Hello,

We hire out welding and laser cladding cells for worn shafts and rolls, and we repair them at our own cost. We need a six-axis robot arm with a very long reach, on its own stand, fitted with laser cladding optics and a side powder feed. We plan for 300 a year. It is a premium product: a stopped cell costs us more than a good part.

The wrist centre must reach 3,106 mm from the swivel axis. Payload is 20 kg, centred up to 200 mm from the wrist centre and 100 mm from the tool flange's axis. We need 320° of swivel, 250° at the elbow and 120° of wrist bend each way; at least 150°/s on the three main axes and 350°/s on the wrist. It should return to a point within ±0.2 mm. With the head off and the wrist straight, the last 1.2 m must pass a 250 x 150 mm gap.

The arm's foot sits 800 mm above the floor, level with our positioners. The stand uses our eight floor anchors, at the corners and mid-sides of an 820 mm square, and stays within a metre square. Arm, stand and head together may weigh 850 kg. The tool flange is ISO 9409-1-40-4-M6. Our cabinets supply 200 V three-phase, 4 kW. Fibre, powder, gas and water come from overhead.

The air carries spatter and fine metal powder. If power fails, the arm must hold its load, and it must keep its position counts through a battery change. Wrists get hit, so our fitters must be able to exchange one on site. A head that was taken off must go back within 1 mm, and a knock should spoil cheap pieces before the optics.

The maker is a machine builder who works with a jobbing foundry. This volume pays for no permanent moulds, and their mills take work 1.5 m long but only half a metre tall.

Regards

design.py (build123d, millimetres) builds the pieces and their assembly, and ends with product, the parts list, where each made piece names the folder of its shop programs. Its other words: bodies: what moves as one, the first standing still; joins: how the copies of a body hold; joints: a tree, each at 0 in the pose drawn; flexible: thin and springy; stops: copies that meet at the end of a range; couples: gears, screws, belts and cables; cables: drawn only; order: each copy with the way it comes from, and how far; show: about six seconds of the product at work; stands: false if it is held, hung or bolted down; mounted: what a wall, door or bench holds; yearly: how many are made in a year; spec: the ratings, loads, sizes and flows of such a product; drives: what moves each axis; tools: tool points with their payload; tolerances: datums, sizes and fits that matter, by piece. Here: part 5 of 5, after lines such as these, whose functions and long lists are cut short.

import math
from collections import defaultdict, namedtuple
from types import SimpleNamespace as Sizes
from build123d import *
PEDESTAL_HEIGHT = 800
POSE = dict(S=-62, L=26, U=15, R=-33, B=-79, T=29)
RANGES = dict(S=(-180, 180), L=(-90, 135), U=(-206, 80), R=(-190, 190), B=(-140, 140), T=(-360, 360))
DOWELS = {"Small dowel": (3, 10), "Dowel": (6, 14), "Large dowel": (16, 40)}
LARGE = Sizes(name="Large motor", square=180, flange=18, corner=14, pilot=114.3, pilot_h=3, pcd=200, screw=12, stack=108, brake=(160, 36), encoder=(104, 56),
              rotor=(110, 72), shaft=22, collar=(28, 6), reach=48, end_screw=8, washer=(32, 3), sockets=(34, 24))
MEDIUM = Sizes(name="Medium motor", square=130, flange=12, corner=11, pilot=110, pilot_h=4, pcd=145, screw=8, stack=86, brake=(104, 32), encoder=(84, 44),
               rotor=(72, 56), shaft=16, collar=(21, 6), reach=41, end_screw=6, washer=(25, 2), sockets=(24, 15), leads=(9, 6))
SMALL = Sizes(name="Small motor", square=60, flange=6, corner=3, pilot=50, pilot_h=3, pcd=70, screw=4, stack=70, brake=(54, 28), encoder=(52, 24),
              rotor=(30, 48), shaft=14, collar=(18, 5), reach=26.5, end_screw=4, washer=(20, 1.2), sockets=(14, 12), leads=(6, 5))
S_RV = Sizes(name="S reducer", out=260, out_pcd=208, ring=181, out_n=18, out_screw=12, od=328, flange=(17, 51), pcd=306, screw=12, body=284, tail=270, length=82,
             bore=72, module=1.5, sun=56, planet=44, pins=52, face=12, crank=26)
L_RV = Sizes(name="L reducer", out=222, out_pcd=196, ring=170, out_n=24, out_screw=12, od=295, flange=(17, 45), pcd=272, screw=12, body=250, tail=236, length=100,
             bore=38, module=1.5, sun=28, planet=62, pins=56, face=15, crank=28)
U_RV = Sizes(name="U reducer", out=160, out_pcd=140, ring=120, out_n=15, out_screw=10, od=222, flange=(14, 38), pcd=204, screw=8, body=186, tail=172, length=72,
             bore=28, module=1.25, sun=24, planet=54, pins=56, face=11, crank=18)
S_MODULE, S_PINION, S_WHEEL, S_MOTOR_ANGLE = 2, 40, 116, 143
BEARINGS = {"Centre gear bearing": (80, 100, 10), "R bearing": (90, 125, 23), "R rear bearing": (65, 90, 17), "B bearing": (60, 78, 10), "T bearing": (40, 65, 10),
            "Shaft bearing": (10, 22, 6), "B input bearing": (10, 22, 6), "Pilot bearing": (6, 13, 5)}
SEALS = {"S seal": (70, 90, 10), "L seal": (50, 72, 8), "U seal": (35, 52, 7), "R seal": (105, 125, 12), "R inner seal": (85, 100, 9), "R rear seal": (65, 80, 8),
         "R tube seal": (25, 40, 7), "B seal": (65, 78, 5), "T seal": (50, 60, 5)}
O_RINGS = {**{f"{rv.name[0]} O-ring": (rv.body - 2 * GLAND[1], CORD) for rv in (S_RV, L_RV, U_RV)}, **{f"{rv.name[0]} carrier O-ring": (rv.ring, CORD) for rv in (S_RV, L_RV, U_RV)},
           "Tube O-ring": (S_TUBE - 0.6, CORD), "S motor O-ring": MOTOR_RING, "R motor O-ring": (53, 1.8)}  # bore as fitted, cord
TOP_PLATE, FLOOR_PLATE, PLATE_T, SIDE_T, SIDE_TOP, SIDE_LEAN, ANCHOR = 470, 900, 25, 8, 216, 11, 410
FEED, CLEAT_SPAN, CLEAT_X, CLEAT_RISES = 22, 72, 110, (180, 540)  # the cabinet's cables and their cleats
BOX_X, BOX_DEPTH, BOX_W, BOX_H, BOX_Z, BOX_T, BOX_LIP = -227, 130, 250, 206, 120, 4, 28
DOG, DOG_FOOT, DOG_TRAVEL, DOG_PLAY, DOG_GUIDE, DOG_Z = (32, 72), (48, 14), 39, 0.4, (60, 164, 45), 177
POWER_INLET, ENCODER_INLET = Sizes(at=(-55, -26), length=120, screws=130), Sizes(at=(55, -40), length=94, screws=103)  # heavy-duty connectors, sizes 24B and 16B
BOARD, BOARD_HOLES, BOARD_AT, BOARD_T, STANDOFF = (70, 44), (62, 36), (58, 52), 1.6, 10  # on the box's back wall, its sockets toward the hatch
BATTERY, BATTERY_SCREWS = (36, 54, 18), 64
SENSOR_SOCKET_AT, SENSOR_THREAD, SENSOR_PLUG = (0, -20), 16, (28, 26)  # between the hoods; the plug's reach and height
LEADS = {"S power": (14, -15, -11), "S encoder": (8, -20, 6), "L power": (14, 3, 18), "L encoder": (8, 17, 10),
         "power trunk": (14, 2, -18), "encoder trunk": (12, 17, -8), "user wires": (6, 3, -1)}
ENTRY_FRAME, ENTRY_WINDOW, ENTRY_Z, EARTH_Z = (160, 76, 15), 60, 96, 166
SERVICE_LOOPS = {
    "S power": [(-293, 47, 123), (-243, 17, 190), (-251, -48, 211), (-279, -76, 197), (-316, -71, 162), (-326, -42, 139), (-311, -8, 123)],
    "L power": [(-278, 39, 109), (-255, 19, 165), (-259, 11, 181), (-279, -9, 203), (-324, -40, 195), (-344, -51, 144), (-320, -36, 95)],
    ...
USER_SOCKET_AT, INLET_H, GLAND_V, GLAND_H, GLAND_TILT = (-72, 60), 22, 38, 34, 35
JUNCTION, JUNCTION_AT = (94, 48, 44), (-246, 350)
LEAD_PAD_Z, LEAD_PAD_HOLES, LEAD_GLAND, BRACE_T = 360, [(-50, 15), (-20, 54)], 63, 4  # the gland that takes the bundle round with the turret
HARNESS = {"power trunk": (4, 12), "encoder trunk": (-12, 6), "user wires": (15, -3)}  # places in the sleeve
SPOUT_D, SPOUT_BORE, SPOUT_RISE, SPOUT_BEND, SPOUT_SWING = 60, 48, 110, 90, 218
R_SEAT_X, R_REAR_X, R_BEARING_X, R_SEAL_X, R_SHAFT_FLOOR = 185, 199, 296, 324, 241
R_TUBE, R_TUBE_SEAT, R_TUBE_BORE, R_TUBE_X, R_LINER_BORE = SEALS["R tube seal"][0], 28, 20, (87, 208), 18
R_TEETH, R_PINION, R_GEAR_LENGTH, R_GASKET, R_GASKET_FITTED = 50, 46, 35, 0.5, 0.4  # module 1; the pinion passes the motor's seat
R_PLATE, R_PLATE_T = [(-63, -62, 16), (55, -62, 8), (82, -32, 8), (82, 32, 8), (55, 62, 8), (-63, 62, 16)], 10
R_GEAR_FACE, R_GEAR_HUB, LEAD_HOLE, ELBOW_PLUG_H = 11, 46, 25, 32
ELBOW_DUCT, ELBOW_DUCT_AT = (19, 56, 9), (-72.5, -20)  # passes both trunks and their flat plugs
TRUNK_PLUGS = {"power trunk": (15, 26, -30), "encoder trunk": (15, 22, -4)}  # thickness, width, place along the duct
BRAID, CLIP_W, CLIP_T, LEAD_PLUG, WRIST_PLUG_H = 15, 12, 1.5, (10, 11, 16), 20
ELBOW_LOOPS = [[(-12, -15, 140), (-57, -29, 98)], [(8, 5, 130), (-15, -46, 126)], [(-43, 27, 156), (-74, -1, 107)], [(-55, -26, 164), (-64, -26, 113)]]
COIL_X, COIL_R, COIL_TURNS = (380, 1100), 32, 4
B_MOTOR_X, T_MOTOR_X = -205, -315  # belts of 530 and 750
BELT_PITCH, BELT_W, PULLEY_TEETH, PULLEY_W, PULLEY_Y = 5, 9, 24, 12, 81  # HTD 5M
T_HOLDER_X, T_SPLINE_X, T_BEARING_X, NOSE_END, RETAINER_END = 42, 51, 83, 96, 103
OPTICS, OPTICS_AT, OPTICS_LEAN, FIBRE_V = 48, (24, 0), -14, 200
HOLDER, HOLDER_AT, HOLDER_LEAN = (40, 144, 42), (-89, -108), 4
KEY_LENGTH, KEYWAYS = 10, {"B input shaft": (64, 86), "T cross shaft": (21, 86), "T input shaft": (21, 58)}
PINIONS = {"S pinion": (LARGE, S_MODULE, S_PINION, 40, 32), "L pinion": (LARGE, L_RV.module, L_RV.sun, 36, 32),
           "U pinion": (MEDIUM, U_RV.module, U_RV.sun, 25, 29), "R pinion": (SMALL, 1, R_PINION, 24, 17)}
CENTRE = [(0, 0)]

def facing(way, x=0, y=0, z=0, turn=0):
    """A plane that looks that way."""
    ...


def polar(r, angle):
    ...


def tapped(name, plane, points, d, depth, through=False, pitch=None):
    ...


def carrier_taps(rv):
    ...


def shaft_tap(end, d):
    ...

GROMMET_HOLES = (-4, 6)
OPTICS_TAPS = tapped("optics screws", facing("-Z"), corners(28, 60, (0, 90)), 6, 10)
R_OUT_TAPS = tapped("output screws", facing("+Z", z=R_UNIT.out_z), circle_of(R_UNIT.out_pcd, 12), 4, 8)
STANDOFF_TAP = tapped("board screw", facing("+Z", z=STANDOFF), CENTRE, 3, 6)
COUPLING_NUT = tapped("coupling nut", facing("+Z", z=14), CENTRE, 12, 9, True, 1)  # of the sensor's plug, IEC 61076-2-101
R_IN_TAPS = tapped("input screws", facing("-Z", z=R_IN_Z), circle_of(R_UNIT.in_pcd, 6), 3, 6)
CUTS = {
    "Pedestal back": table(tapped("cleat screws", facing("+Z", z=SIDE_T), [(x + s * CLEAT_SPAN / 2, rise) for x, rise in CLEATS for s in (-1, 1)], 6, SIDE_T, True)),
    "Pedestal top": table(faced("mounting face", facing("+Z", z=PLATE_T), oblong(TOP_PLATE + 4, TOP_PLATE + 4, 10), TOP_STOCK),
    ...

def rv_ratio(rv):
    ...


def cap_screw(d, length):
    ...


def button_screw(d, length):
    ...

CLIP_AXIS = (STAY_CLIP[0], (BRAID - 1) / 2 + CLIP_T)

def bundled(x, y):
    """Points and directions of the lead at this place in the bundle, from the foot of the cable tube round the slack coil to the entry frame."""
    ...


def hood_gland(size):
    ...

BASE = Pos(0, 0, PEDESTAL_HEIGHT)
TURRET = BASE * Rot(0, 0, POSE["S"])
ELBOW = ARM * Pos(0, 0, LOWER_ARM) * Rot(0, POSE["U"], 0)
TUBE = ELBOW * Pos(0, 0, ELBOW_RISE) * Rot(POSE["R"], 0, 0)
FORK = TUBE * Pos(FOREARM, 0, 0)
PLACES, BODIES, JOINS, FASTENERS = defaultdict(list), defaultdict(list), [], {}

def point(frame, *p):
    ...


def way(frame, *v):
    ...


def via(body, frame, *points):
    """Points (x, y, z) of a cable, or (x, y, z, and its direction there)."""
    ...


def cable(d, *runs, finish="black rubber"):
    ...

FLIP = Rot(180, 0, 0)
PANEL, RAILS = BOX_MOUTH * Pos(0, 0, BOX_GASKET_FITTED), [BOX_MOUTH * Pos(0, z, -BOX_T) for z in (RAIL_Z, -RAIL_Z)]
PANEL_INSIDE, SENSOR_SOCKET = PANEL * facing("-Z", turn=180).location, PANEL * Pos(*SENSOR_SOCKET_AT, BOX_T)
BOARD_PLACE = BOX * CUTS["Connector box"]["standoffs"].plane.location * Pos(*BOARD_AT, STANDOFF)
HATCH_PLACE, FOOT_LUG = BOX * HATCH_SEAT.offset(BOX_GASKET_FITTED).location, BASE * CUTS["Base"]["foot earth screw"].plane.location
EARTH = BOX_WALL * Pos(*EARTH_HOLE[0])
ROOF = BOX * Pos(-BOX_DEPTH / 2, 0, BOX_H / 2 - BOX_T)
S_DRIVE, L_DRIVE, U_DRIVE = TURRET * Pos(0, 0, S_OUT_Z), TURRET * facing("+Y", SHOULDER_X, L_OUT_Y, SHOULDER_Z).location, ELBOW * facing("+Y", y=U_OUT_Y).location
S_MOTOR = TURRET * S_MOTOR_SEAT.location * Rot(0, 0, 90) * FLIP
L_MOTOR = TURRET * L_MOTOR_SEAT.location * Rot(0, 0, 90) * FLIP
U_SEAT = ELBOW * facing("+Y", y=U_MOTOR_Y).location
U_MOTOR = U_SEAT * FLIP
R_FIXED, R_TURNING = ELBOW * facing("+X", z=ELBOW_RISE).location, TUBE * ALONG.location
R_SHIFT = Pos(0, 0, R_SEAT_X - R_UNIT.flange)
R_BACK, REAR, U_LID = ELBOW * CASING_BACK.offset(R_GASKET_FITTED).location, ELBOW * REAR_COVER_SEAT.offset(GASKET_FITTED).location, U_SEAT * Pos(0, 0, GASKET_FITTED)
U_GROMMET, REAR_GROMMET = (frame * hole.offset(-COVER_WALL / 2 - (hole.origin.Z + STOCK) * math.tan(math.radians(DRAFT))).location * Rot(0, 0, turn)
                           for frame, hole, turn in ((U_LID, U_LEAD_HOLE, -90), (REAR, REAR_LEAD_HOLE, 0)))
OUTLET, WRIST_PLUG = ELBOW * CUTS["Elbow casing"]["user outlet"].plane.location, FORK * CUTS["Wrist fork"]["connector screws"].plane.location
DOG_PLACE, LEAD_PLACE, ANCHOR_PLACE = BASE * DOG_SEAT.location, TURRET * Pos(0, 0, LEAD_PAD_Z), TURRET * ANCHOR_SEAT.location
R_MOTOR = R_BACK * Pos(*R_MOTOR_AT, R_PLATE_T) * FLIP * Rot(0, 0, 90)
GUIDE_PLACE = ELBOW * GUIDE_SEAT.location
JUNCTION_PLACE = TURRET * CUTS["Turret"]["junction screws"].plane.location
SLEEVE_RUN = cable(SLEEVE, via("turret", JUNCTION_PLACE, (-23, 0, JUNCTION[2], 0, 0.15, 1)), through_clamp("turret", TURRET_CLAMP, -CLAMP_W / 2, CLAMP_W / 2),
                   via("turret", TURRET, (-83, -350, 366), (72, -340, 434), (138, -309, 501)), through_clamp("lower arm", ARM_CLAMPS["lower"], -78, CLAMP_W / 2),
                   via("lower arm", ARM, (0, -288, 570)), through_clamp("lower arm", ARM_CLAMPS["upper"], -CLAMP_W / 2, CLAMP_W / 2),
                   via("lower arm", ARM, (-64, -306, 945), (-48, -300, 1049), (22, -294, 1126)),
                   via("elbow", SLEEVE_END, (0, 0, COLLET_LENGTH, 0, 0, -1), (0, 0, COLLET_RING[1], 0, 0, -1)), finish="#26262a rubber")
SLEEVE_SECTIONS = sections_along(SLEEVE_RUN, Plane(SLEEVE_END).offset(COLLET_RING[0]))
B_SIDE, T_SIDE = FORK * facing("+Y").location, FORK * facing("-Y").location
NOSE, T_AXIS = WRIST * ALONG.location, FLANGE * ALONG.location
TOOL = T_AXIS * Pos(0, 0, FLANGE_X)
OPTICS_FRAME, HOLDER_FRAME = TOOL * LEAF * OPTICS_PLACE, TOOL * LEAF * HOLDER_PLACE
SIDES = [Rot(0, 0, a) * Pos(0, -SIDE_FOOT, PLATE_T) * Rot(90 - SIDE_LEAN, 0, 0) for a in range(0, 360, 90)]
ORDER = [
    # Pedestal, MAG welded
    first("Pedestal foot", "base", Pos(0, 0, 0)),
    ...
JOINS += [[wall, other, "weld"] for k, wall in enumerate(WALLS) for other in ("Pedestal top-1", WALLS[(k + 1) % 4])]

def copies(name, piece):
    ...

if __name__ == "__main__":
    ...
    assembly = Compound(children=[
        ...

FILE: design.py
        *copies("Cap screw M6x25", cap_screw(6, 25)),  # Cap screw M6x25
        *copies("Cap screw M6x14, thread lock", cap_screw(6, 14)),  # Cap screw M6x14, thread lock
        *copies("Button screw M4x10", button_screw(4, 10)),  # Button screw M4x10
    ])


# ---- The product
BLUE, GREY, BLACK = "#16489e paint", "#2e333e paint", "black paint"


def threads(*cuts):
    return [{"male": False, "d": c.d, "pitch": c.pitch, "from": point(c.plane.location, *p, 0), "to": point(c.plane.location, *p, -c.depth)} for c in cuts if c.kind == "tap" for p in c.points]


def made(material, finish, *names):
    return {name: {"folder": name.lower().replace(" ", "_"), "material": material, "finish": finish} for name in names}


def bought(what, material, finish, grams, *taps):
    return {"bought": what, "material": material, "finish": finish, "grams": grams, **({"threads": threads(*taps)} if taps else {})}


def motor_pieces(m, what, grams):
    parts = (("housing", "aluminium", BLACK, 0.28), ("stator", "electrical steel", "copper", 0.26), ("brake", "steel", BLACK, 0.19), ("encoder", "aluminium", "black plastic", 0.03))
    return {**{f"{m.name} {part}": bought(what, material, finish, round(share * grams)) for part, material, finish, share in parts},
            f"{m.name} rotor": bought(what, "steel", "bright steel", round(0.24 * grams), shaft_tap(m.reach, m.end_screw))}


def reducer_pieces(rv, what, case, carrier, crank):
    return {f"{rv.name} case": bought(what, "alloy steel", "blackened steel", case), f"{rv.name} carrier": bought(what, "alloy steel", "ground steel", carrier, carrier_taps(rv)),
            f"{rv.name} crank": bought(what, "hardened steel", "grey steel", crank)}


def cup_pieces(axis, what):
    return {f"{axis} circular spline": bought(what, "ductile iron", "grey steel", 130), f"{axis} flexspline": bought(what, "alloy steel", "bright steel", 56),
            f"{axis} wave generator": bought(what, "bearing steel", "bright steel", 94)}


def bearing_pieces(name, what, grams):
    what = "{} {} x {} x {}, {}".format(what[0], *BEARINGS[name], what[1])
    return {f"{name} {which} ring": bought(what, "bearing steel", "ground steel", round(share * grams, 1)) for which, share in (("outer", 0.65), ("inner", 0.35))}


def held_to_it7(name, *seats):
    """These bores are gauged: IT7, upward from the size as drawn."""
    cuts = [CUTS[name][seat] for seat in seats]
    return {name: {"general": "ISO 2768-mK", "features": [{"at": point(c.plane.location, c.d / 2, 0, -c.depth / 2), "size": "H7", "ra": 1.6} for c in cuts]}}


def hinge(name, on, moves, frame):
    limits = {"range": [end - POSE[name] for end in RANGES[name]]} if name in RANGES else {}
    return {"name": name, "type": "hinge", "on": on, "moves": moves, "at": point(frame, 0, 0, 0), "axis": way(frame, 0, 0, 1), **limits}


def spinner(name, on, frame):
    return hinge(name, on, name, frame)


def couple(follows, drive, ratio, follower, driver, **more):
    return {"follows": follows, "drive": drive, "ratio": ratio, "between": [follower, driver], **more}


def drive(joint, m, k, rated, peak, speed, **more):
    return {"joint": joint, "by": [f"{m.name} stator-{k}", f"{m.name} rotor-{k}"], "rated": rated, "peak": peak, "speed": speed, "brake": True, **more}


def socket(body, place, m, k, side):
    """A lead's end in a motor's power and brake socket (k = 0) or encoder socket (1), from the motor's +y or -y side."""
    r, z = ((m.brake[0], m.stack + m.brake[1] / 2), (m.encoder[0], m.stack + m.brake[1] + m.encoder[1] / 2))[k]
    return via(body, place, ((r + m.sockets[1]) / 2, side * m.sockets[0] / 2, -z, 0, -side, 0))


def inlet_back(inlet, u, v, heading=-1):
    return via("base", PANEL, (inlet.at[0] + u, inlet.at[1] + v, BOX_T - 15, 0, 0, heading))


def junction(v, w):
    return via("turret", JUNCTION_PLACE, (JUNCTION[0] / 2, v, w, -1, -0.2, 0))


def riser(name, start, *runs):
    """From its inlet in a loop to the entry frame, round the slack coil in the base and up the cable tube. Only the frame and the turret's gland hold it."""
    d, x, y = LEADS[name]
    coil = bundled(x, y)[::-1]
    return cable(d, start, via("base", BASE, *SERVICE_LOOPS[name], (BOX_X - BOX_T - ENTRY_FRAME[2], *coil[0][1:3], 1, 0, 0), *coil),
                 via("turret", LEAD_PLACE, (x, y, -4, 0, 0, 1), (x, y, BRACE_T + 8, 0, 0, 1)), *runs)


def in_clip(end, heading, *sides, at=(0, 0)):
    """The forearm harness at the faces of its clip on the elbow (end 0) or on the fork (1). heading, sides: 1 away from the stay's foot, -1 toward it."""
    return via(("elbow", "forearm")[end], PLACES["Harness clip"][end], *[(CLIP_AXIS[0] + at[0], -side * CLIP_W / 2, CLIP_AXIS[1] + at[1], 0, -heading, 0) for side in sides])

def forearm_harness():
    """From clip to clip through the R axis; its loose turns in the tube take the roll, and let the fork be drawn off to unplug it."""
    coil = lambda t: Vector(COIL_X[0] + t * (COIL_X[1] - COIL_X[0]), *polar(COIL_R * math.sin(math.pi * t), 360 * COIL_TURNS * t + 90))
    turns = [(*coil(n / 24), *coil((n + 0.1) / 24) - coil((n - 0.1) / 24)) for n in range(1, 24)]
    return cable(BRAID, in_clip(0, -1, 1, -1), via("elbow", R_FIXED, (0, 0, R_TUBE_X[0] - 4, 0, 0, 1), (0, 0, R_TUBE_X[1] + 8, 0, 0, 1)),
                 via("forearm", TUBE, *turns), in_clip(1, -1, 1, -1))


def forearm_tails(k):
    """Both ends of one of its leads, from the clips to the plugs. The loops at the elbow differ in length, so that their plugs are staggered when they are drawn straight."""
    elbow, wrist = (via(body, PLACES[plug][k], (0, 0, LEAD_PLUG[2] / 2, 0, 0, -1)) for body, plug in (("elbow", "Elbow plug"), ("forearm", "Wrist plug")))
    return [cable(SMALL.leads[k % 2], in_clip(0, 1, 1, at=polar(4, 135 + 90 * k)), via("elbow", R_BACK, *ELBOW_LOOPS[k]), elbow),
            cable(SMALL.leads[k % 2], in_clip(1, -1, -1, at=polar(4, 45 + 90 * k)), wrist)]


def wrist_lead(k, place, over):
    """From the wrist connector through the neck to a motor in the fork."""
    x, across, _ = (FORK.inverse() * Pos(socket("forearm", place, SMALL, k, 1)[0][1])).position
    y = math.copysign(8, across) * (2 * k - 1)
    return cable(SMALL.leads[k], via("forearm", WRIST_PLUG, (y, -8 * over, -12, 0, 0, -1)),
                 via("forearm", FORK, (-440, y, 8 * over, 1, 0, 0), (-386, across / 2, 16 * over), (-348, across * 0.8, 35 * over, 1, 0, 0), (x - 29, across, 35.5 * over, 1, 0, 0)), socket("forearm", place, SMALL, k, -1))


def elbow_lead(k):
    """From the elbow connector out of the rear cover, in a loop under the barrel and into the U motor's cover."""
    shift = GROMMET_HOLES[k]
    return cable(MEDIUM.leads[k], via("elbow", R_BACK, (-68 + shift, 3, PLUG_BACK, 0, 0, 1)), via("elbow", ELBOW, (-6 + shift, -55 + shift, 188), (-62 + shift, 10 + shift, 185)),
                 via("elbow", REAR_GROMMET, (shift, 0, -5, 0, 0, 1), (shift, 0, 5, 0, 0, 1)),
                 via("elbow", ELBOW, (-95, 49 + shift, 70), (-88, 54 + shift, -50), (-32, 64 + shift, -150), (21, 81 + shift, -186), (53, 110 + shift, -175), (52, 135 + shift, -135)),
                 via("elbow", U_GROMMET, (shift, 0, 5, 0, 0, -1), (shift, 0, -5, 0, 0, -1)), socket("elbow", U_MOTOR, MEDIUM, k, -1))


def guided(name, *runs):
    """A lead of the harness: from the turret connector through the sleeve and its inserts, then through the guide into the casing."""
    u, v = HARNESS[name]
    knee = GUIDE_PLACE * facing("+Z", z=SPOUT_RISE, turn=SPOUT_SWING).location
    bend = [(SPOUT_BEND - (SPOUT_BEND - u) * c, v, (SPOUT_BEND - u) * s, -s, 0, -c) for c, s in (polar(1, angle) for angle in (90, 60, 30, 0))]
    return cable(LEADS[name][0], *[via(body, at, (u, v, 0, 0, 0, -1)) for body, at in SLEEVE_SECTIONS], via("elbow", knee, *bend), *runs)


def duct(trunk):
    return via("elbow", R_BACK, (ELBOW_DUCT_AT[0], TRUNK_PLUGS[trunk][2], 1, 0, 0, 1))


S_REDUCER = "hollow cycloidal reducer RV-200C class, narrow flange, with centre gear, its lower bearing and main bearings for 8820 N m of tilt, 41.9 to 1, 1960 N m"
POWER_CONNECTOR = "modular heavy-duty connector 24B, coded, IP65, 250 V, 70 A x 6 poles, 40 A x 3, 10 A x 28 and earth, with flange gasket and latched hood"
ENCODER_CONNECTOR = "heavy-duty connector 16B, coded, IP65, 250 V 10 A, 72 poles and earth, with flange gasket and latched hood"
SENSOR_CONNECTOR = "M12 sensor connector, 4 poles, A-coded, IP67: panel socket with M16x1.5 thread and seal, and angled plug"
PLUG_BACK = R_PLATE_T + ELBOW_PLUG_H
B_MOTOR, T_MOTOR = PLACES["Small motor housing"][1:]
CRANKS = [(rv, k, on, sign) for rv, on, sign in ((S_RV, "base", -1), (L_RV, "lower arm", 1), (U_RV, "lower arm", -1)) for k in (1, 2, 3)]

# Rails, all from the controller cabinet (3 x 200 V, 4 kVA), whose two-channel stop circuit cuts the amplifiers and drops the brakes:
#   200 V three-phase from six amplifiers, power inlet (24B): S and L 25 A (60 A peak, 4 mm2) on the six 70 A poles, U 10 A (28 A, 1.5 mm2) on the three 40 A poles,
#     R, B and T 2.8 A (8.5 A, 0.5 mm2) on nine of the 10 A poles, each with earth
#   24 V brake outputs, power inlet: S and L 1 A, U 0.6 A, R, B and T 0.3 A on twelve of the 10 A poles, as a pair in each power lead
#   5 V, 1 A and serial data for the six encoders, encoder inlet (16B, so that the hoods can't be swapped)
#   24 V, 30 mA for the position sensor, which sees the turret's lobe pass so that the controller can check the S count, encoder inlet, by the M12 socket on the plate
#   3.6 V, under 1 mA from the battery through the backup board into the encoder leads
# S and L have leads of their own from the inlets; U, R, B and T share the trunks, which run unbroken in the sleeve from the turret connector to the elbow connector.
# The user wires join the sockets on the connector plate and on the elbow casing.
# The cabinet holds the fuses. Base, box and lower arm have earth screws on bare seats; turret, elbow and forearm are earthed through their motors.
CABLES = [
    *[cable(FEED, via("base", PANEL * Pos(*inlet.at, BOX_T + INLET_H) * hood_gland(inlet).location, (0, 0, GLAND_H, 0, 0, 1)), via("base", BASE, *sag),  # power and encoder cables to the cabinet
            via("base", SIDES[3], *[(CLEAT_X + side * FEED / 2, rise, SIDE_T + FEED / 2, 0, -1, 0) for rise in (CLEAT_RISES[1] + 14, CLEAT_RISES[0] - 14)]),
            via("base", BASE, (-560, -CLEAT_X - side * 20, FEED / 2 - PEDESTAL_HEIGHT, -1, 0, 0)))
      for inlet, side, sag in ((POWER_INLET, -1, [(-503, 41, 6), (-484, -13, -65), (-421, -60, -92), (-340, -90, -119), (-286, -97, -166)]),
                               (ENCODER_INLET, 1, [(-505, -67, -1), (-495, -100, -65), (-426, -137, -109), (-342, -138, -125), (-287, -126, -167)]))],
    cable(6, via("base", FOOT_LUG, (26.5, 0, 4.5, 1, 0, 0)), via("base", BASE, (-252, -150, 4, 0, 0.1, -1)),  # the foot's earth lead, which the cleats hold between the two cables
          via("base", SIDES[3], (CLEAT_X + 22, 690, SIDE_T + 8), *[(CLEAT_X, rise, SIDE_T + 3, 0, -1, 0) for rise in (CLEAT_RISES[1] + 40, CLEAT_RISES[0] - 14)]),
          via("base", BASE, (-440, -CLEAT_X, 46 - PEDESTAL_HEIGHT), (-560, -CLEAT_X, 3 - PEDESTAL_HEIGHT, -1, 0, 0))),
    cable(4, via("base", ROOF, (-37, -100, 16, -1, 0, 0)), via("base", BASE, (-418, -97, 244), (-442, -78, 212), (-425, -46, 172)),  # the position sensor's, to its socket
          via("base", SENSOR_SOCKET, (0, *SENSOR_PLUG, 0, -1, 0))),
    cable(3, via("base", SENSOR_SOCKET, (0, 0, -10, 0, 0, -1)), via("base", BASE, *SERVICE_LOOPS["sensor"]), inlet_back(ENCODER_INLET, -8, -26, 1)),  # and on to the encoder inlet
    cable(4, inlet_back(POWER_INLET, 0, 50), via("base", BASE, *SERVICE_LOOPS["earth"]), via("base", EARTH, (28, 0, 3.5, -1, 0, 0), (16, 0, 3.5, -1, 0, 0)), finish="green plastic"),  # earth, 4 mm2
    *[cable(4, via("lower arm", lug, (16, 0, 3.5, 1, 0, 0), (28, 0, 3.5, 1, 0, 0), (48, 5, 14, 1, 0.5, 1))) for lug in PLACES["Earth terminal"][2:]],  # from the harness's earth core
    *[cable(1.6, via("base", HATCH_PLACE, (0, v, -BATTERY[2], 0, 0, -1)), via("base", BASE, *[(x, y, z + v) for x, y, z in SERVICE_LOOPS["battery"]]),
            via("base", BOARD_PLACE, (24, v, BOARD_T + 7, 0, 0, -1)), finish=colour) for v, colour in ((5, "red plastic"), (7.5, "black plastic"))],
    cable(5, inlet_back(ENCODER_INLET, 0, 37), via("base", BASE, *SERVICE_LOOPS["backup lines"]), via("base", BOARD_PLACE, (-12, -14, BOARD_T + 7, 0, 0, -1))),
    riser("user wires", via("base", PANEL_INSIDE, (*USER_SOCKET_AT, 8, 0, 0, 1)),
          via("turret", TURRET, (-17, -16, 445), (-105, -74, 421)), junction(-4, 23)),
    riser("S power", inlet_back(POWER_INLET, 8, 12), via("turret", TURRET, (-55, -22, 440), (-118, -16, 474)), socket("turret", S_MOTOR, LARGE, 0, -1)),
    riser("S encoder", inlet_back(ENCODER_INLET, -10, 12), via("turret", TURRET, (-48, -2, 440), (-96, 2, 500)), socket("turret", S_MOTOR, LARGE, 1, -1)),
    riser("L power", inlet_back(POWER_INLET, 8, -18), via("turret", TURRET, (1, 38, 419), (7, 133, 446), (39, 194, 449)), socket("turret", L_MOTOR, LARGE, 0, -1)),
    riser("L encoder", inlet_back(ENCODER_INLET, -8, -6), via("turret", TURRET, (14, 32, 409), (13, 107, 427), (18, 188, 446), (48, 215, 456)), socket("turret", L_MOTOR, LARGE, 1, -1)),
    riser("power trunk", inlet_back(POWER_INLET, 9, 34), via("turret", TURRET, (-12, -29, 414), (-50, -49, 432), (-103, -69, 410), (-147, -71, 363)), junction(-10, 12)),
    riser("encoder trunk", inlet_back(ENCODER_INLET, 2, 24), via("turret", TURRET, (10, -27, 415), (-27, -74, 431), (-111, -97, 377)), junction(-10, 34)),
    # The harness: both trunks and the user wires, each gripped by an insert on the turret, twice on the lower arm, and in the guide
    SLEEVE_RUN,
    guided("power trunk", via("elbow", ELBOW, (239, -170, 145), (251, -89, 163), (247, -72, 184), (217, -65, 231), (208, -66, 237)), duct("power trunk")),
    guided("encoder trunk", via("elbow", ELBOW, (249, -160, 161), (228, -78, 178), (189, -70, 213), (179, -71, 217)), duct("encoder trunk")),
    guided("user wires", via("elbow", ELBOW, (223, -90, 152)), via("elbow", OUTLET, (0, 0, -12, 0, 0, 1))),
    elbow_lead(0), elbow_lead(1),
    *[cable(SMALL.leads[k], via("elbow", R_BACK, (-62 - 8 * k, -32, PLUG_BACK, 0, 0, 1), (-20, -38, 92 + 26 * k)), socket("elbow", R_MOTOR, SMALL, k, 1)) for k in (0, 1)],
    forearm_harness(), *[tail for k in range(4) for tail in forearm_tails(k)],
    *[wrist_lead(k, place, over) for place, over in ((B_MOTOR, 1), (T_MOTOR, -1)) for k in (0, 1)],
    cable(28, via("flange", OPTICS_FRAME, (0, FIBRE_V, OPTICS / 2, 0, 1, 0)), via("flange", TURRET, (2154, 130, 913), (2078, 130, 1012)),
          via("base", TURRET, (1827, 130, 1169), (1741, 130, 1304), (1692, 130, 1488), (1688, 130, 1720))),
    cable(10, via("flange", OPTICS_FRAME, (0, 176, 44, 0, 0.8, 1), (-16, 262, 58), (-14, 362, 22)), finish="#12464e rubber"),  # cooling water
    cable(6, via("flange", OPTICS_FRAME, (0, 176, 4, 0, 0.8, -1), (0, 235, -26), (-10, 300, -24), (-14, 378, 12))),
    *[cable(6, via("flange", OPTICS_FRAME, (30, -173, w, 1, 0.6, -0.4), (64, -130, w - 22), (44, -50, w + 2), (36, 40, w + 6), (31, 110, w + 6, -0.3, 1, 0))) for w in (8, 26)],  # cross jet air
    cable(8, via("flange", HOLDER_FRAME, (0, HOLDER[1] / 2 + 3, OPTICS / 2, 0, 1, 0), (0, HOLDER[1] / 2 + 30, OPTICS / 2, 0, 1, 0), (26, 150, 28)), via("flange", OPTICS_FRAME, (-44, 110, 34), (-20, 215, 26)), via("flange", TURRET, (2160, 112, 900))),  # powder
]

product = {
    "name": "Six-axis long-reach welding and cladding robot arm, 20 kg",
    "yearly": 300,
    "pieces": {
        **made("mild steel S235", GREY, "Pedestal foot", "Pedestal side", "Pedestal back", "Pedestal top"),
        **made("cast iron", BLUE, "Base"),
        **made("ductile iron", BLUE, "Turret"),
        **made("aluminium A356", BLUE, "Lower arm", "Elbow casing", "Rear cover", "U motor cover", "Forearm tube", "Wrist fork", "Side cover", "Wrist body"),
        **made("steel DC01", BLUE, "Cable guard"),
        **made("mild steel S235", BLUE, "Connector box", "Box lid", "Box floor", "Box rail"),
        **made("mild steel S235", BLACK, "Harness plate", "Motor guard", "Harness bracket", "Lead bracket"),
        **made("mild steel S235", "zinc steel", "Wrist motor plate", "Connector plate", "Battery hatch", "Harness stay"),
        **made("steel C45", BLUE, "Stop block", "R shaft"),
        **made("alloy steel 42CrMo4", BLUE, "Stop post"),
        **made("steel C45", "blackened steel", "S cable tube", "R cable tube", "B sleeve", "T sleeve", "Clamp ring", "Long spacer", "Short spacer", "S stop guide", "Hub pilot", "Head pilot"),
        **made("alloy steel 42CrMo4", "blackened steel", "S stop pin", "S stop dog"),
        **made("alloy steel 42CrMo4", "bright steel", "Tool flange", *KEYWAYS),
        **made("case-hardening steel 16MnCr5", "ground steel", *PINIONS, "R gear"),
        **made("aluminium 6061-T6", "aluminium", "R motor plate", "B bearing cap", "T bearing holder"),
        **made("aluminium 6061-T6", BLUE, "Wrist nose", "Seal retainer"),
        **made("aluminium 6061-T6", "dark grey anodised aluminium", "Nozzle holder"),
        **made("aluminium 5052-H32", "dark grey anodised aluminium", "Head bracket"),
        **made("stainless steel 304", "stainless steel", "Spatter shield", "Bearing plate"),
        **made("spring steel", "ground steel", "Sleeve shim", "R shim"),
        **made("copper", "copper", "Powder nozzle"),
        **made("rubber NBR", "black rubber", "Cover gasket", "Box gasket", "Hatch gasket", "R plate gasket", "Rear gasket", "U cover gasket", "Guide gasket"),
        **made("PA12", "black plastic", "Harness guide"),
        **made("FR4", "green plastic", "Backup board"),
        **motor_pieces(LARGE, "AC servo motor 200 V 4 kW 25.5 N m, 180 flange, 4000 rpm, short sealed shaft 22, with 24 V brake 36 N m and absolute encoder", 21000),
        **motor_pieces(MEDIUM, "AC servo motor 200 V 1.5 kW 9.5 N m, 130 flange, 4000 rpm, short shaft 16, with 24 V brake 13 N m and absolute encoder", 8500),
        **motor_pieces(SMALL, "AC servo motor 200 V 400 W 1.27 N m, 60 flange, 6000 rpm, sealed shaft, with 24 V brake 1.3 N m and absolute encoder", 1600),
        **reducer_pieces(S_RV, S_REDUCER, 11500, 28500, 600),
        "S reducer centre gear": bought(S_REDUCER, "hardened steel", "grey steel", 4600),
        **{f"S reducer bearing {which} ring": bought(S_REDUCER, "bearing steel", "ground steel", grams) for which, grams in (("outer", 98), ("inner", 52))},
        **reducer_pieces(L_RV, "cycloidal reducer RV-380N class with main bearings, 125 to 1, 3724 N m", 11500, 28000, 1200),
        **reducer_pieces(U_RV, "cycloidal reducer RV-125N class with main bearings, 127 to 1, 1225 N m", 4600, 8200, 370),
        **{f"R reducer {part}": bought("hollow strain wave reducer, size 25, 80 to 1, 63 N m, short shaft, output with pilot bore and no bearing of its own", "steel", "grey steel", grams, *taps)
           for part, grams, *taps in (("housing", 1400), ("output", 520, R_OUT_TAPS), ("input", 150, R_IN_TAPS))},
        **cup_pieces("B", "strain wave reducer, high-torque cup set size 20, 80 to 1, 44 N m, hub bored 10, boss for 8 M5 and 2 pins"),
        **cup_pieces("T", "strain wave reducer, cup set size 20, 50 to 1, 25 N m, hub bored 10, boss drilled for M4"),
        **bearing_pieces("Centre gear bearing", ("thin section bearing", "radial, 15 kN"), 150),
        **bearing_pieces("R bearing", ("taper roller bearing 32918", "open, 97 kN"), 830),
        **bearing_pieces("R rear bearing", ("taper roller bearing 32913", "open, 48 kN"), 320),
        **bearing_pieces("B bearing", ("angular contact ball bearing 71812", "25 degrees, 12.7 kN"), 104),
        **bearing_pieces("T bearing", ("crossed roller bearing", "10.6 kN"), 160),
        **bearing_pieces("Shaft bearing", ("sealed ball bearing", "2.7 kN"), 10),
        **bearing_pieces("B input bearing", ("flanged sealed ball bearing F6900", "2.7 kN"), 11),
        **bearing_pieces("Pilot bearing", ("sealed ball bearing", "1.1 kN"), 3),
        **{name: bought("radial lip seal {} x {} x {}, NBR".format(*size), "rubber", "black rubber", round(size[1] * size[2] / 20)) for name, size in SEALS.items()},
        **{name: bought(f"O-ring {int(bore)} x {cord} NBR", "rubber NBR", "black rubber", round(bore * cord ** 2 / 320, 1)) for name, (bore, cord) in O_RINGS.items()},
        "Mitre gear": bought("hardened mitre bevel gear, module 1.5, 20 teeth, bore 10, keyway", "hardened steel", "blackened steel", 45),
        "Motor pulley": bought("timing pulley HTD 5M, 24 teeth, 9 mm belt, bore 14, keyway", "aluminium", "aluminium", 40),
        "Driven pulley": bought("timing pulley HTD 5M, 24 teeth, 9 mm belt, bore 10, keyway", "aluminium", "aluminium", 34),
        **{f"{axis} belt": {**bought(f"timing belt HTD 5M, 9 wide, endless, {PULLEY_TEETH * BELT_PITCH - 2 * x} long", "rubber", "black rubber", 20), "flexible": True}
           for axis, x in (("B", B_MOTOR_X), ("T", T_MOTOR_X))},
        # The hoods unplug; their latches are left out
        **{f"Cable {part}": bought(POWER_CONNECTOR, "aluminium", "light grey paint", grams) for part, grams in (("inlet", 340), ("hood", 450))},
        **{f"Encoder {part}": bought(ENCODER_CONNECTOR, "aluminium", "light grey paint", grams) for part, grams in (("inlet", 220), ("hood", 330))},
        "User socket": bought("capped circular connector, shell 20, flange mount", "aluminium", "zinc steel", 60),
        "Turret connector": bought("harness connector block, 72 poles, 250 V 30 A, keyed", "PA6-GF30", "black plastic", 300),
        **{f"Wrist {part}": bought("harness connector block, 24 poles, 250 V 10 A, flange mount, with four keyed and latched six-pole plugs", "PA6-GF30", "black plastic", grams)
           for part, grams in (("connector", 32), ("plug", 2))},
        **{f"Elbow {part}": bought("harness connector block, 48 poles, 250 V 30 A, with two flat keyed trunk plugs and four keyed and latched six-pole plugs of 10 A", "PA6-GF30", "black plastic", grams)
           for part, grams in (("connector", 90), ("plug", 2))},
        "Sensor socket": {**bought(SENSOR_CONNECTOR, "brass", "nickel", 18),
                          "threads": [{"male": True, "d": SENSOR_THREAD, "pitch": 1.5, "from": [0, 0, 0], "to": [0, 0, -10]}, {**threads(COUPLING_NUT)[0], "male": True}]},
        "Sensor plug": bought(SENSOR_CONNECTOR, "PA6", "black plastic", 12, COUPLING_NUT),
        "Encoder battery": bought("primary battery pack 3.6 V 4 Ah with lead and plug", "ABS", "black plastic", 45),
        "Battery socket": bought("two-pole header for the battery's plug, 2.5 pitch, with press-fit pins", "PA6", "white plastic", 0.6),
        "Entry frame": bought("split cable entry frame with seven strain relief grommets, gasket and steel bushes", "PA6-GF30", "black plastic", 130),
        "Lead gland": {**bought("split cable gland M63x1.5 with a seven-hole strain relief insert", "PA6-GF30", "black plastic", 55),
                       "threads": [{"male": True, "d": LEAD_GLAND, "pitch": 1.5, "from": [0, 0, 0], "to": [0, 0, BRACE_T + 8]}]},
        "Gland nut": bought("split lock nut M63x1.5 for a cable gland", "PA6-GF30", "black plastic", 12, tapped("gland", facing("+Z", z=7), CENTRE, LEAD_GLAND, 7, True, 1.5)),
        "Tube bush": bought("ribbed push-in cable protection bush for a 60 mm bore", "PA6", "black plastic", 20),
        "Cable cleat": bought("two-hole double saddle clamp 2 x 21 x 20", "steel", "blackened steel", 45),
        "Band clamp": bought("hinge bolt band clamp 52 to 56 x 20", "steel", "blackened steel", 80),
        "Mitre shim": bought("shim ring DIN988 10 x 16, picked to set the mitre gears' backlash", "steel", "bright steel", 0.5),
        "T shim": bought("shim ring DIN988 52 x 65, picked to nip the bearing by 0.05", "steel", "bright steel", 4.6),
        "Earth terminal": bought("tinned tubular cable lug M6 for 4 mm2", "copper", "zinc steel", 2),
        "Edge trim": bought("rubber edge grommet strip for a 4 mm panel, cut to 250", "rubber", "black rubber", 8),
        "Hose fitting": {**bought("push-in fitting M10x1, 8 mm tube, straight, 10 bar", "brass", "nickel", 16), "threads": [{"male": True, "d": 10, "pitch": 1, "from": [0, 0, 0], "to": [0, 0, -7]}]},
        "Position sensor": bought("diffuse photoelectric sensor, flat, 24 V, 50 mm range", "PBT-GF30", "black plastic", 70),
        "Laser optics": bought("laser cladding optics with fibre socket, collimator and cross jet", "aluminium", "#2a2c2a paint", 3200, OPTICS_TAPS),
        "Harness clamp": bought("two-hole saddle clamp 47 x 28", "steel", "zinc steel", 90),
        "Harness insert": bought("split three-hole cable clamp insert 50 x 28 for leads of 14, 12 and 6, 60 Shore A", "rubber NBR", "black rubber", 55),
        "Harness clip": bought("rubber-lined P-clip DIN3016 14 x 12", "steel", "zinc steel", 7),
        "R tube liner": bought("slit, flanged push-in cable liner 20 x 18, PTFE, cut to 127", "PTFE", "white plastic", 17),
        "Stop buffer": bought("urethane buffer sleeve 36 x 26 x 24", "rubber", "black rubber", 16),
        "Grommet": bought("slit two-hole sealing and strain relief grommet for leads of 9 and 6, 25 mm hole, 5 mm panel", "rubber", "black rubber", 5),
        "Grease plug": {**bought("taper screw plug DIN906 M8x1, steel, hexagon socket 4", "steel", "zinc steel", 2.5),
                        "threads": [{"male": True, "d": 8, "pitch": 1, "from": [0, 0, 0], "to": [0, 0, -8]}]},
        "Drain plug": {**bought("taper screw plug DIN906 M10x1, steel, hexagon socket 5", "steel", "zinc steel", 4),
                       "threads": [{"male": True, "d": 10, "pitch": 1, "from": [0, 0, 0], "to": [0, 0, -8]}]},
        "Standoff": {**bought("male-female hexagon standoff M3 x 10 + 4, 5.5 across flats, brass", "brass", "brass", 2),
                     "threads": [{"male": True, "d": 3, "pitch": 0.5, "from": [0, 0, 0], "to": [0, 0, -BOX_T]}, *threads(STANDOFF_TAP)]},
        "Shaft key": bought("parallel key DIN6885 A 3 x 3 x 10, steel C45", "steel C45", "bright steel", 0.7),
        **{f"End washer M{m.end_screw}": bought("large washer M{}, {} x {}".format(m.end_screw, *m.washer), "steel", "zinc steel", grams) for m, grams in ((LARGE, 18), (MEDIUM, 7), (SMALL, 3))},
        "Compression sleeve": bought("flanged compression limiter M6, 9 x 10", "steel", "zinc steel", 2),
        **{name: {"bought": "ISO2338 {}x{}".format(*size)} for name, size in DOWELS.items()},
        "Set screw": {"bought": "ISO4026 M6x12"},
        **FASTENERS,
    },
    "bodies": dict(BODIES),
    "joins": JOINS,
    "joints": [
        hinge("S", "base", "turret", S_DRIVE), hinge("L", "turret", "lower arm", L_DRIVE), hinge("U", "lower arm", "elbow", U_DRIVE),
        hinge("R", "elbow", "forearm", R_FIXED * Pos(0, 0, R_BEARING_X)), hinge("B", "forearm", "wrist", B_SIDE), hinge("T", "wrist", "flange", NOSE * Pos(0, 0, T_BEARING_X)),
        *[spinner(f"{rv.name[0]} crank {k}", on, PLACES[f"{rv.name} crank"][k - 1]) for rv, k, on, _ in CRANKS],
        spinner("centre gear", "turret", S_DRIVE), spinner("S rotor", "turret", S_MOTOR * FLIP), spinner("L rotor", "turret", L_MOTOR * FLIP), spinner("U rotor", "elbow", U_SEAT),
        spinner("R input", "elbow", R_FIXED * R_SHIFT), spinner("R rotor", "elbow", R_MOTOR), spinner("B input", "forearm", B_SIDE), spinner("B rotor", "forearm", B_MOTOR),
        spinner("T input", "wrist", NOSE), spinner("T cross shaft", "wrist", T_SIDE), spinner("T rotor", "forearm", T_MOTOR),
        {"name": "S dog", "type": "slide", "on": "base", "moves": "S dog", "at": point(DOG_PLACE, 0, 0, DOG_FOOT[1]), "axis": [0, 1, 0], "range": [-DOG_TRAVEL, DOG_TRAVEL]},
    ],
    "stops": [{"joint": "S dog", "at": end, "between": ["S stop dog-1", "S stop guide-1"]} for end in (-DOG_TRAVEL, DOG_TRAVEL)],
    "couples": [
        *[couple(f"{rv.name[0]} crank {k}", rv.name[0], -sign * rv.pins, f"{rv.name} crank-{k}", f"{rv.name} {'carrier' if sign > 0 else 'case'}-1", unit=True)
          for rv, k, _, sign in CRANKS[3:]],
        couple("centre gear", "S", -rv_ratio(S_RV), "S reducer centre gear-1", "S reducer carrier-1", unit=True),
        *[couple(f"S crank {k}", "centre gear", -S_RV.pins / rv_ratio(S_RV), f"S reducer crank-{k}", "S reducer centre gear-1", planet=True) for k in (1, 2, 3)],
        couple("S rotor", "centre gear", -S_WHEEL / S_PINION, "S pinion-1", "S reducer centre gear-1"),
        *[couple(f"{rv.name[0]} rotor", f"{rv.name[0]} crank 1", -rv_ratio(rv) / rv.pins, f"{rv.name[0]} pinion-1", f"{rv.name} crank-1", planet=True) for rv in (L_RV, U_RV)],
        couple("R input", "R", -80, "R reducer input-1", "R reducer output-1", unit=True),
        couple("R rotor", "R input", -R_TEETH / R_PINION, "R pinion-1", "R gear-1"),
        couple("B input", "B", -80, "B wave generator-1", "B flexspline-1", unit=True),
        {"follows": "B rotor", "drive": "B input", "between": ["Motor pulley-1", "Driven pulley-1"], "belt": "B belt-1"},
        couple("T input", "T", -50, "T wave generator-1", "T flexspline-1", unit=True),
        couple("T cross shaft", "T input", -1, "Mitre gear-2", "Mitre gear-1"),
        {"follows": "T rotor", "drive": "T cross shaft", "between": ["Motor pulley-2", "Driven pulley-2"], "belt": "T belt-1"},  # the turn of B adds to it
    ],
    # Each rating is the lower of the reducer's and the motor's through its ratio (121, 125, 127, 87, 80, 50), less losses
    "drives": [drive("S", LARGE, 1, 1960, 4900, 180), drive("L", LARGE, 2, 2750, 6500, 178), drive("U", MEDIUM, 1, 1020, 2600, 178),
               drive("R", SMALL, 1, 63, 137, 400), drive("B", SMALL, 2, 44, 74, 400), drive("T", SMALL, 3, 25, 56, 600, **{"with": "B"})],
    "tools": [{"on": "Tool flange-1", "at": point(TOOL, 0, 0, 0), "payload_kg": 20}],
    "tolerances": {**held_to_it7("Base", "carrier seat"), **held_to_it7("Turret", "S case seat", "L case seat"),
                   **held_to_it7("Lower arm", "L pilot seat", "U pilot seat"), **held_to_it7("Elbow casing", "U case seat", "R bearing seat", "R rear bearing seat"),
                   "together": [["Head bracket", "Nozzle holder"]]},
    "cables": CABLES,
    "order": ORDER,
    "show": [{"move": {"S": 22, "L": -18, "U": -6, "R": 33, "B": 40, "T": -29}, "seconds": 1.5},
             {"move": {"S": 16, "L": -6, "U": 8, "R": 10, "B": 2, "T": -6}, "seconds": 1.2},
             {"move": {"S": -10, "L": 6, "U": -9, "R": -8, "B": 0, "T": 6}, "seconds": 2.6, "steady": True},
             {"move": {"S": -6, "L": -20, "U": -14, "R": 33, "B": 142, "T": -29}, "seconds": 1.6},
             {"move": {"S": 0, "L": 0, "U": 0, "R": 0, "B": 0, "T": 0}, "seconds": 1.5}],
    "stands": False,
    "mounted": ["Pedestal foot-1"],
    "spec": {"grams": 495000 + 243000 + 5000,
             "volts": 200, "watts": 4000, "mates": [["Tool flange-1", "PCD 40"]]},
}
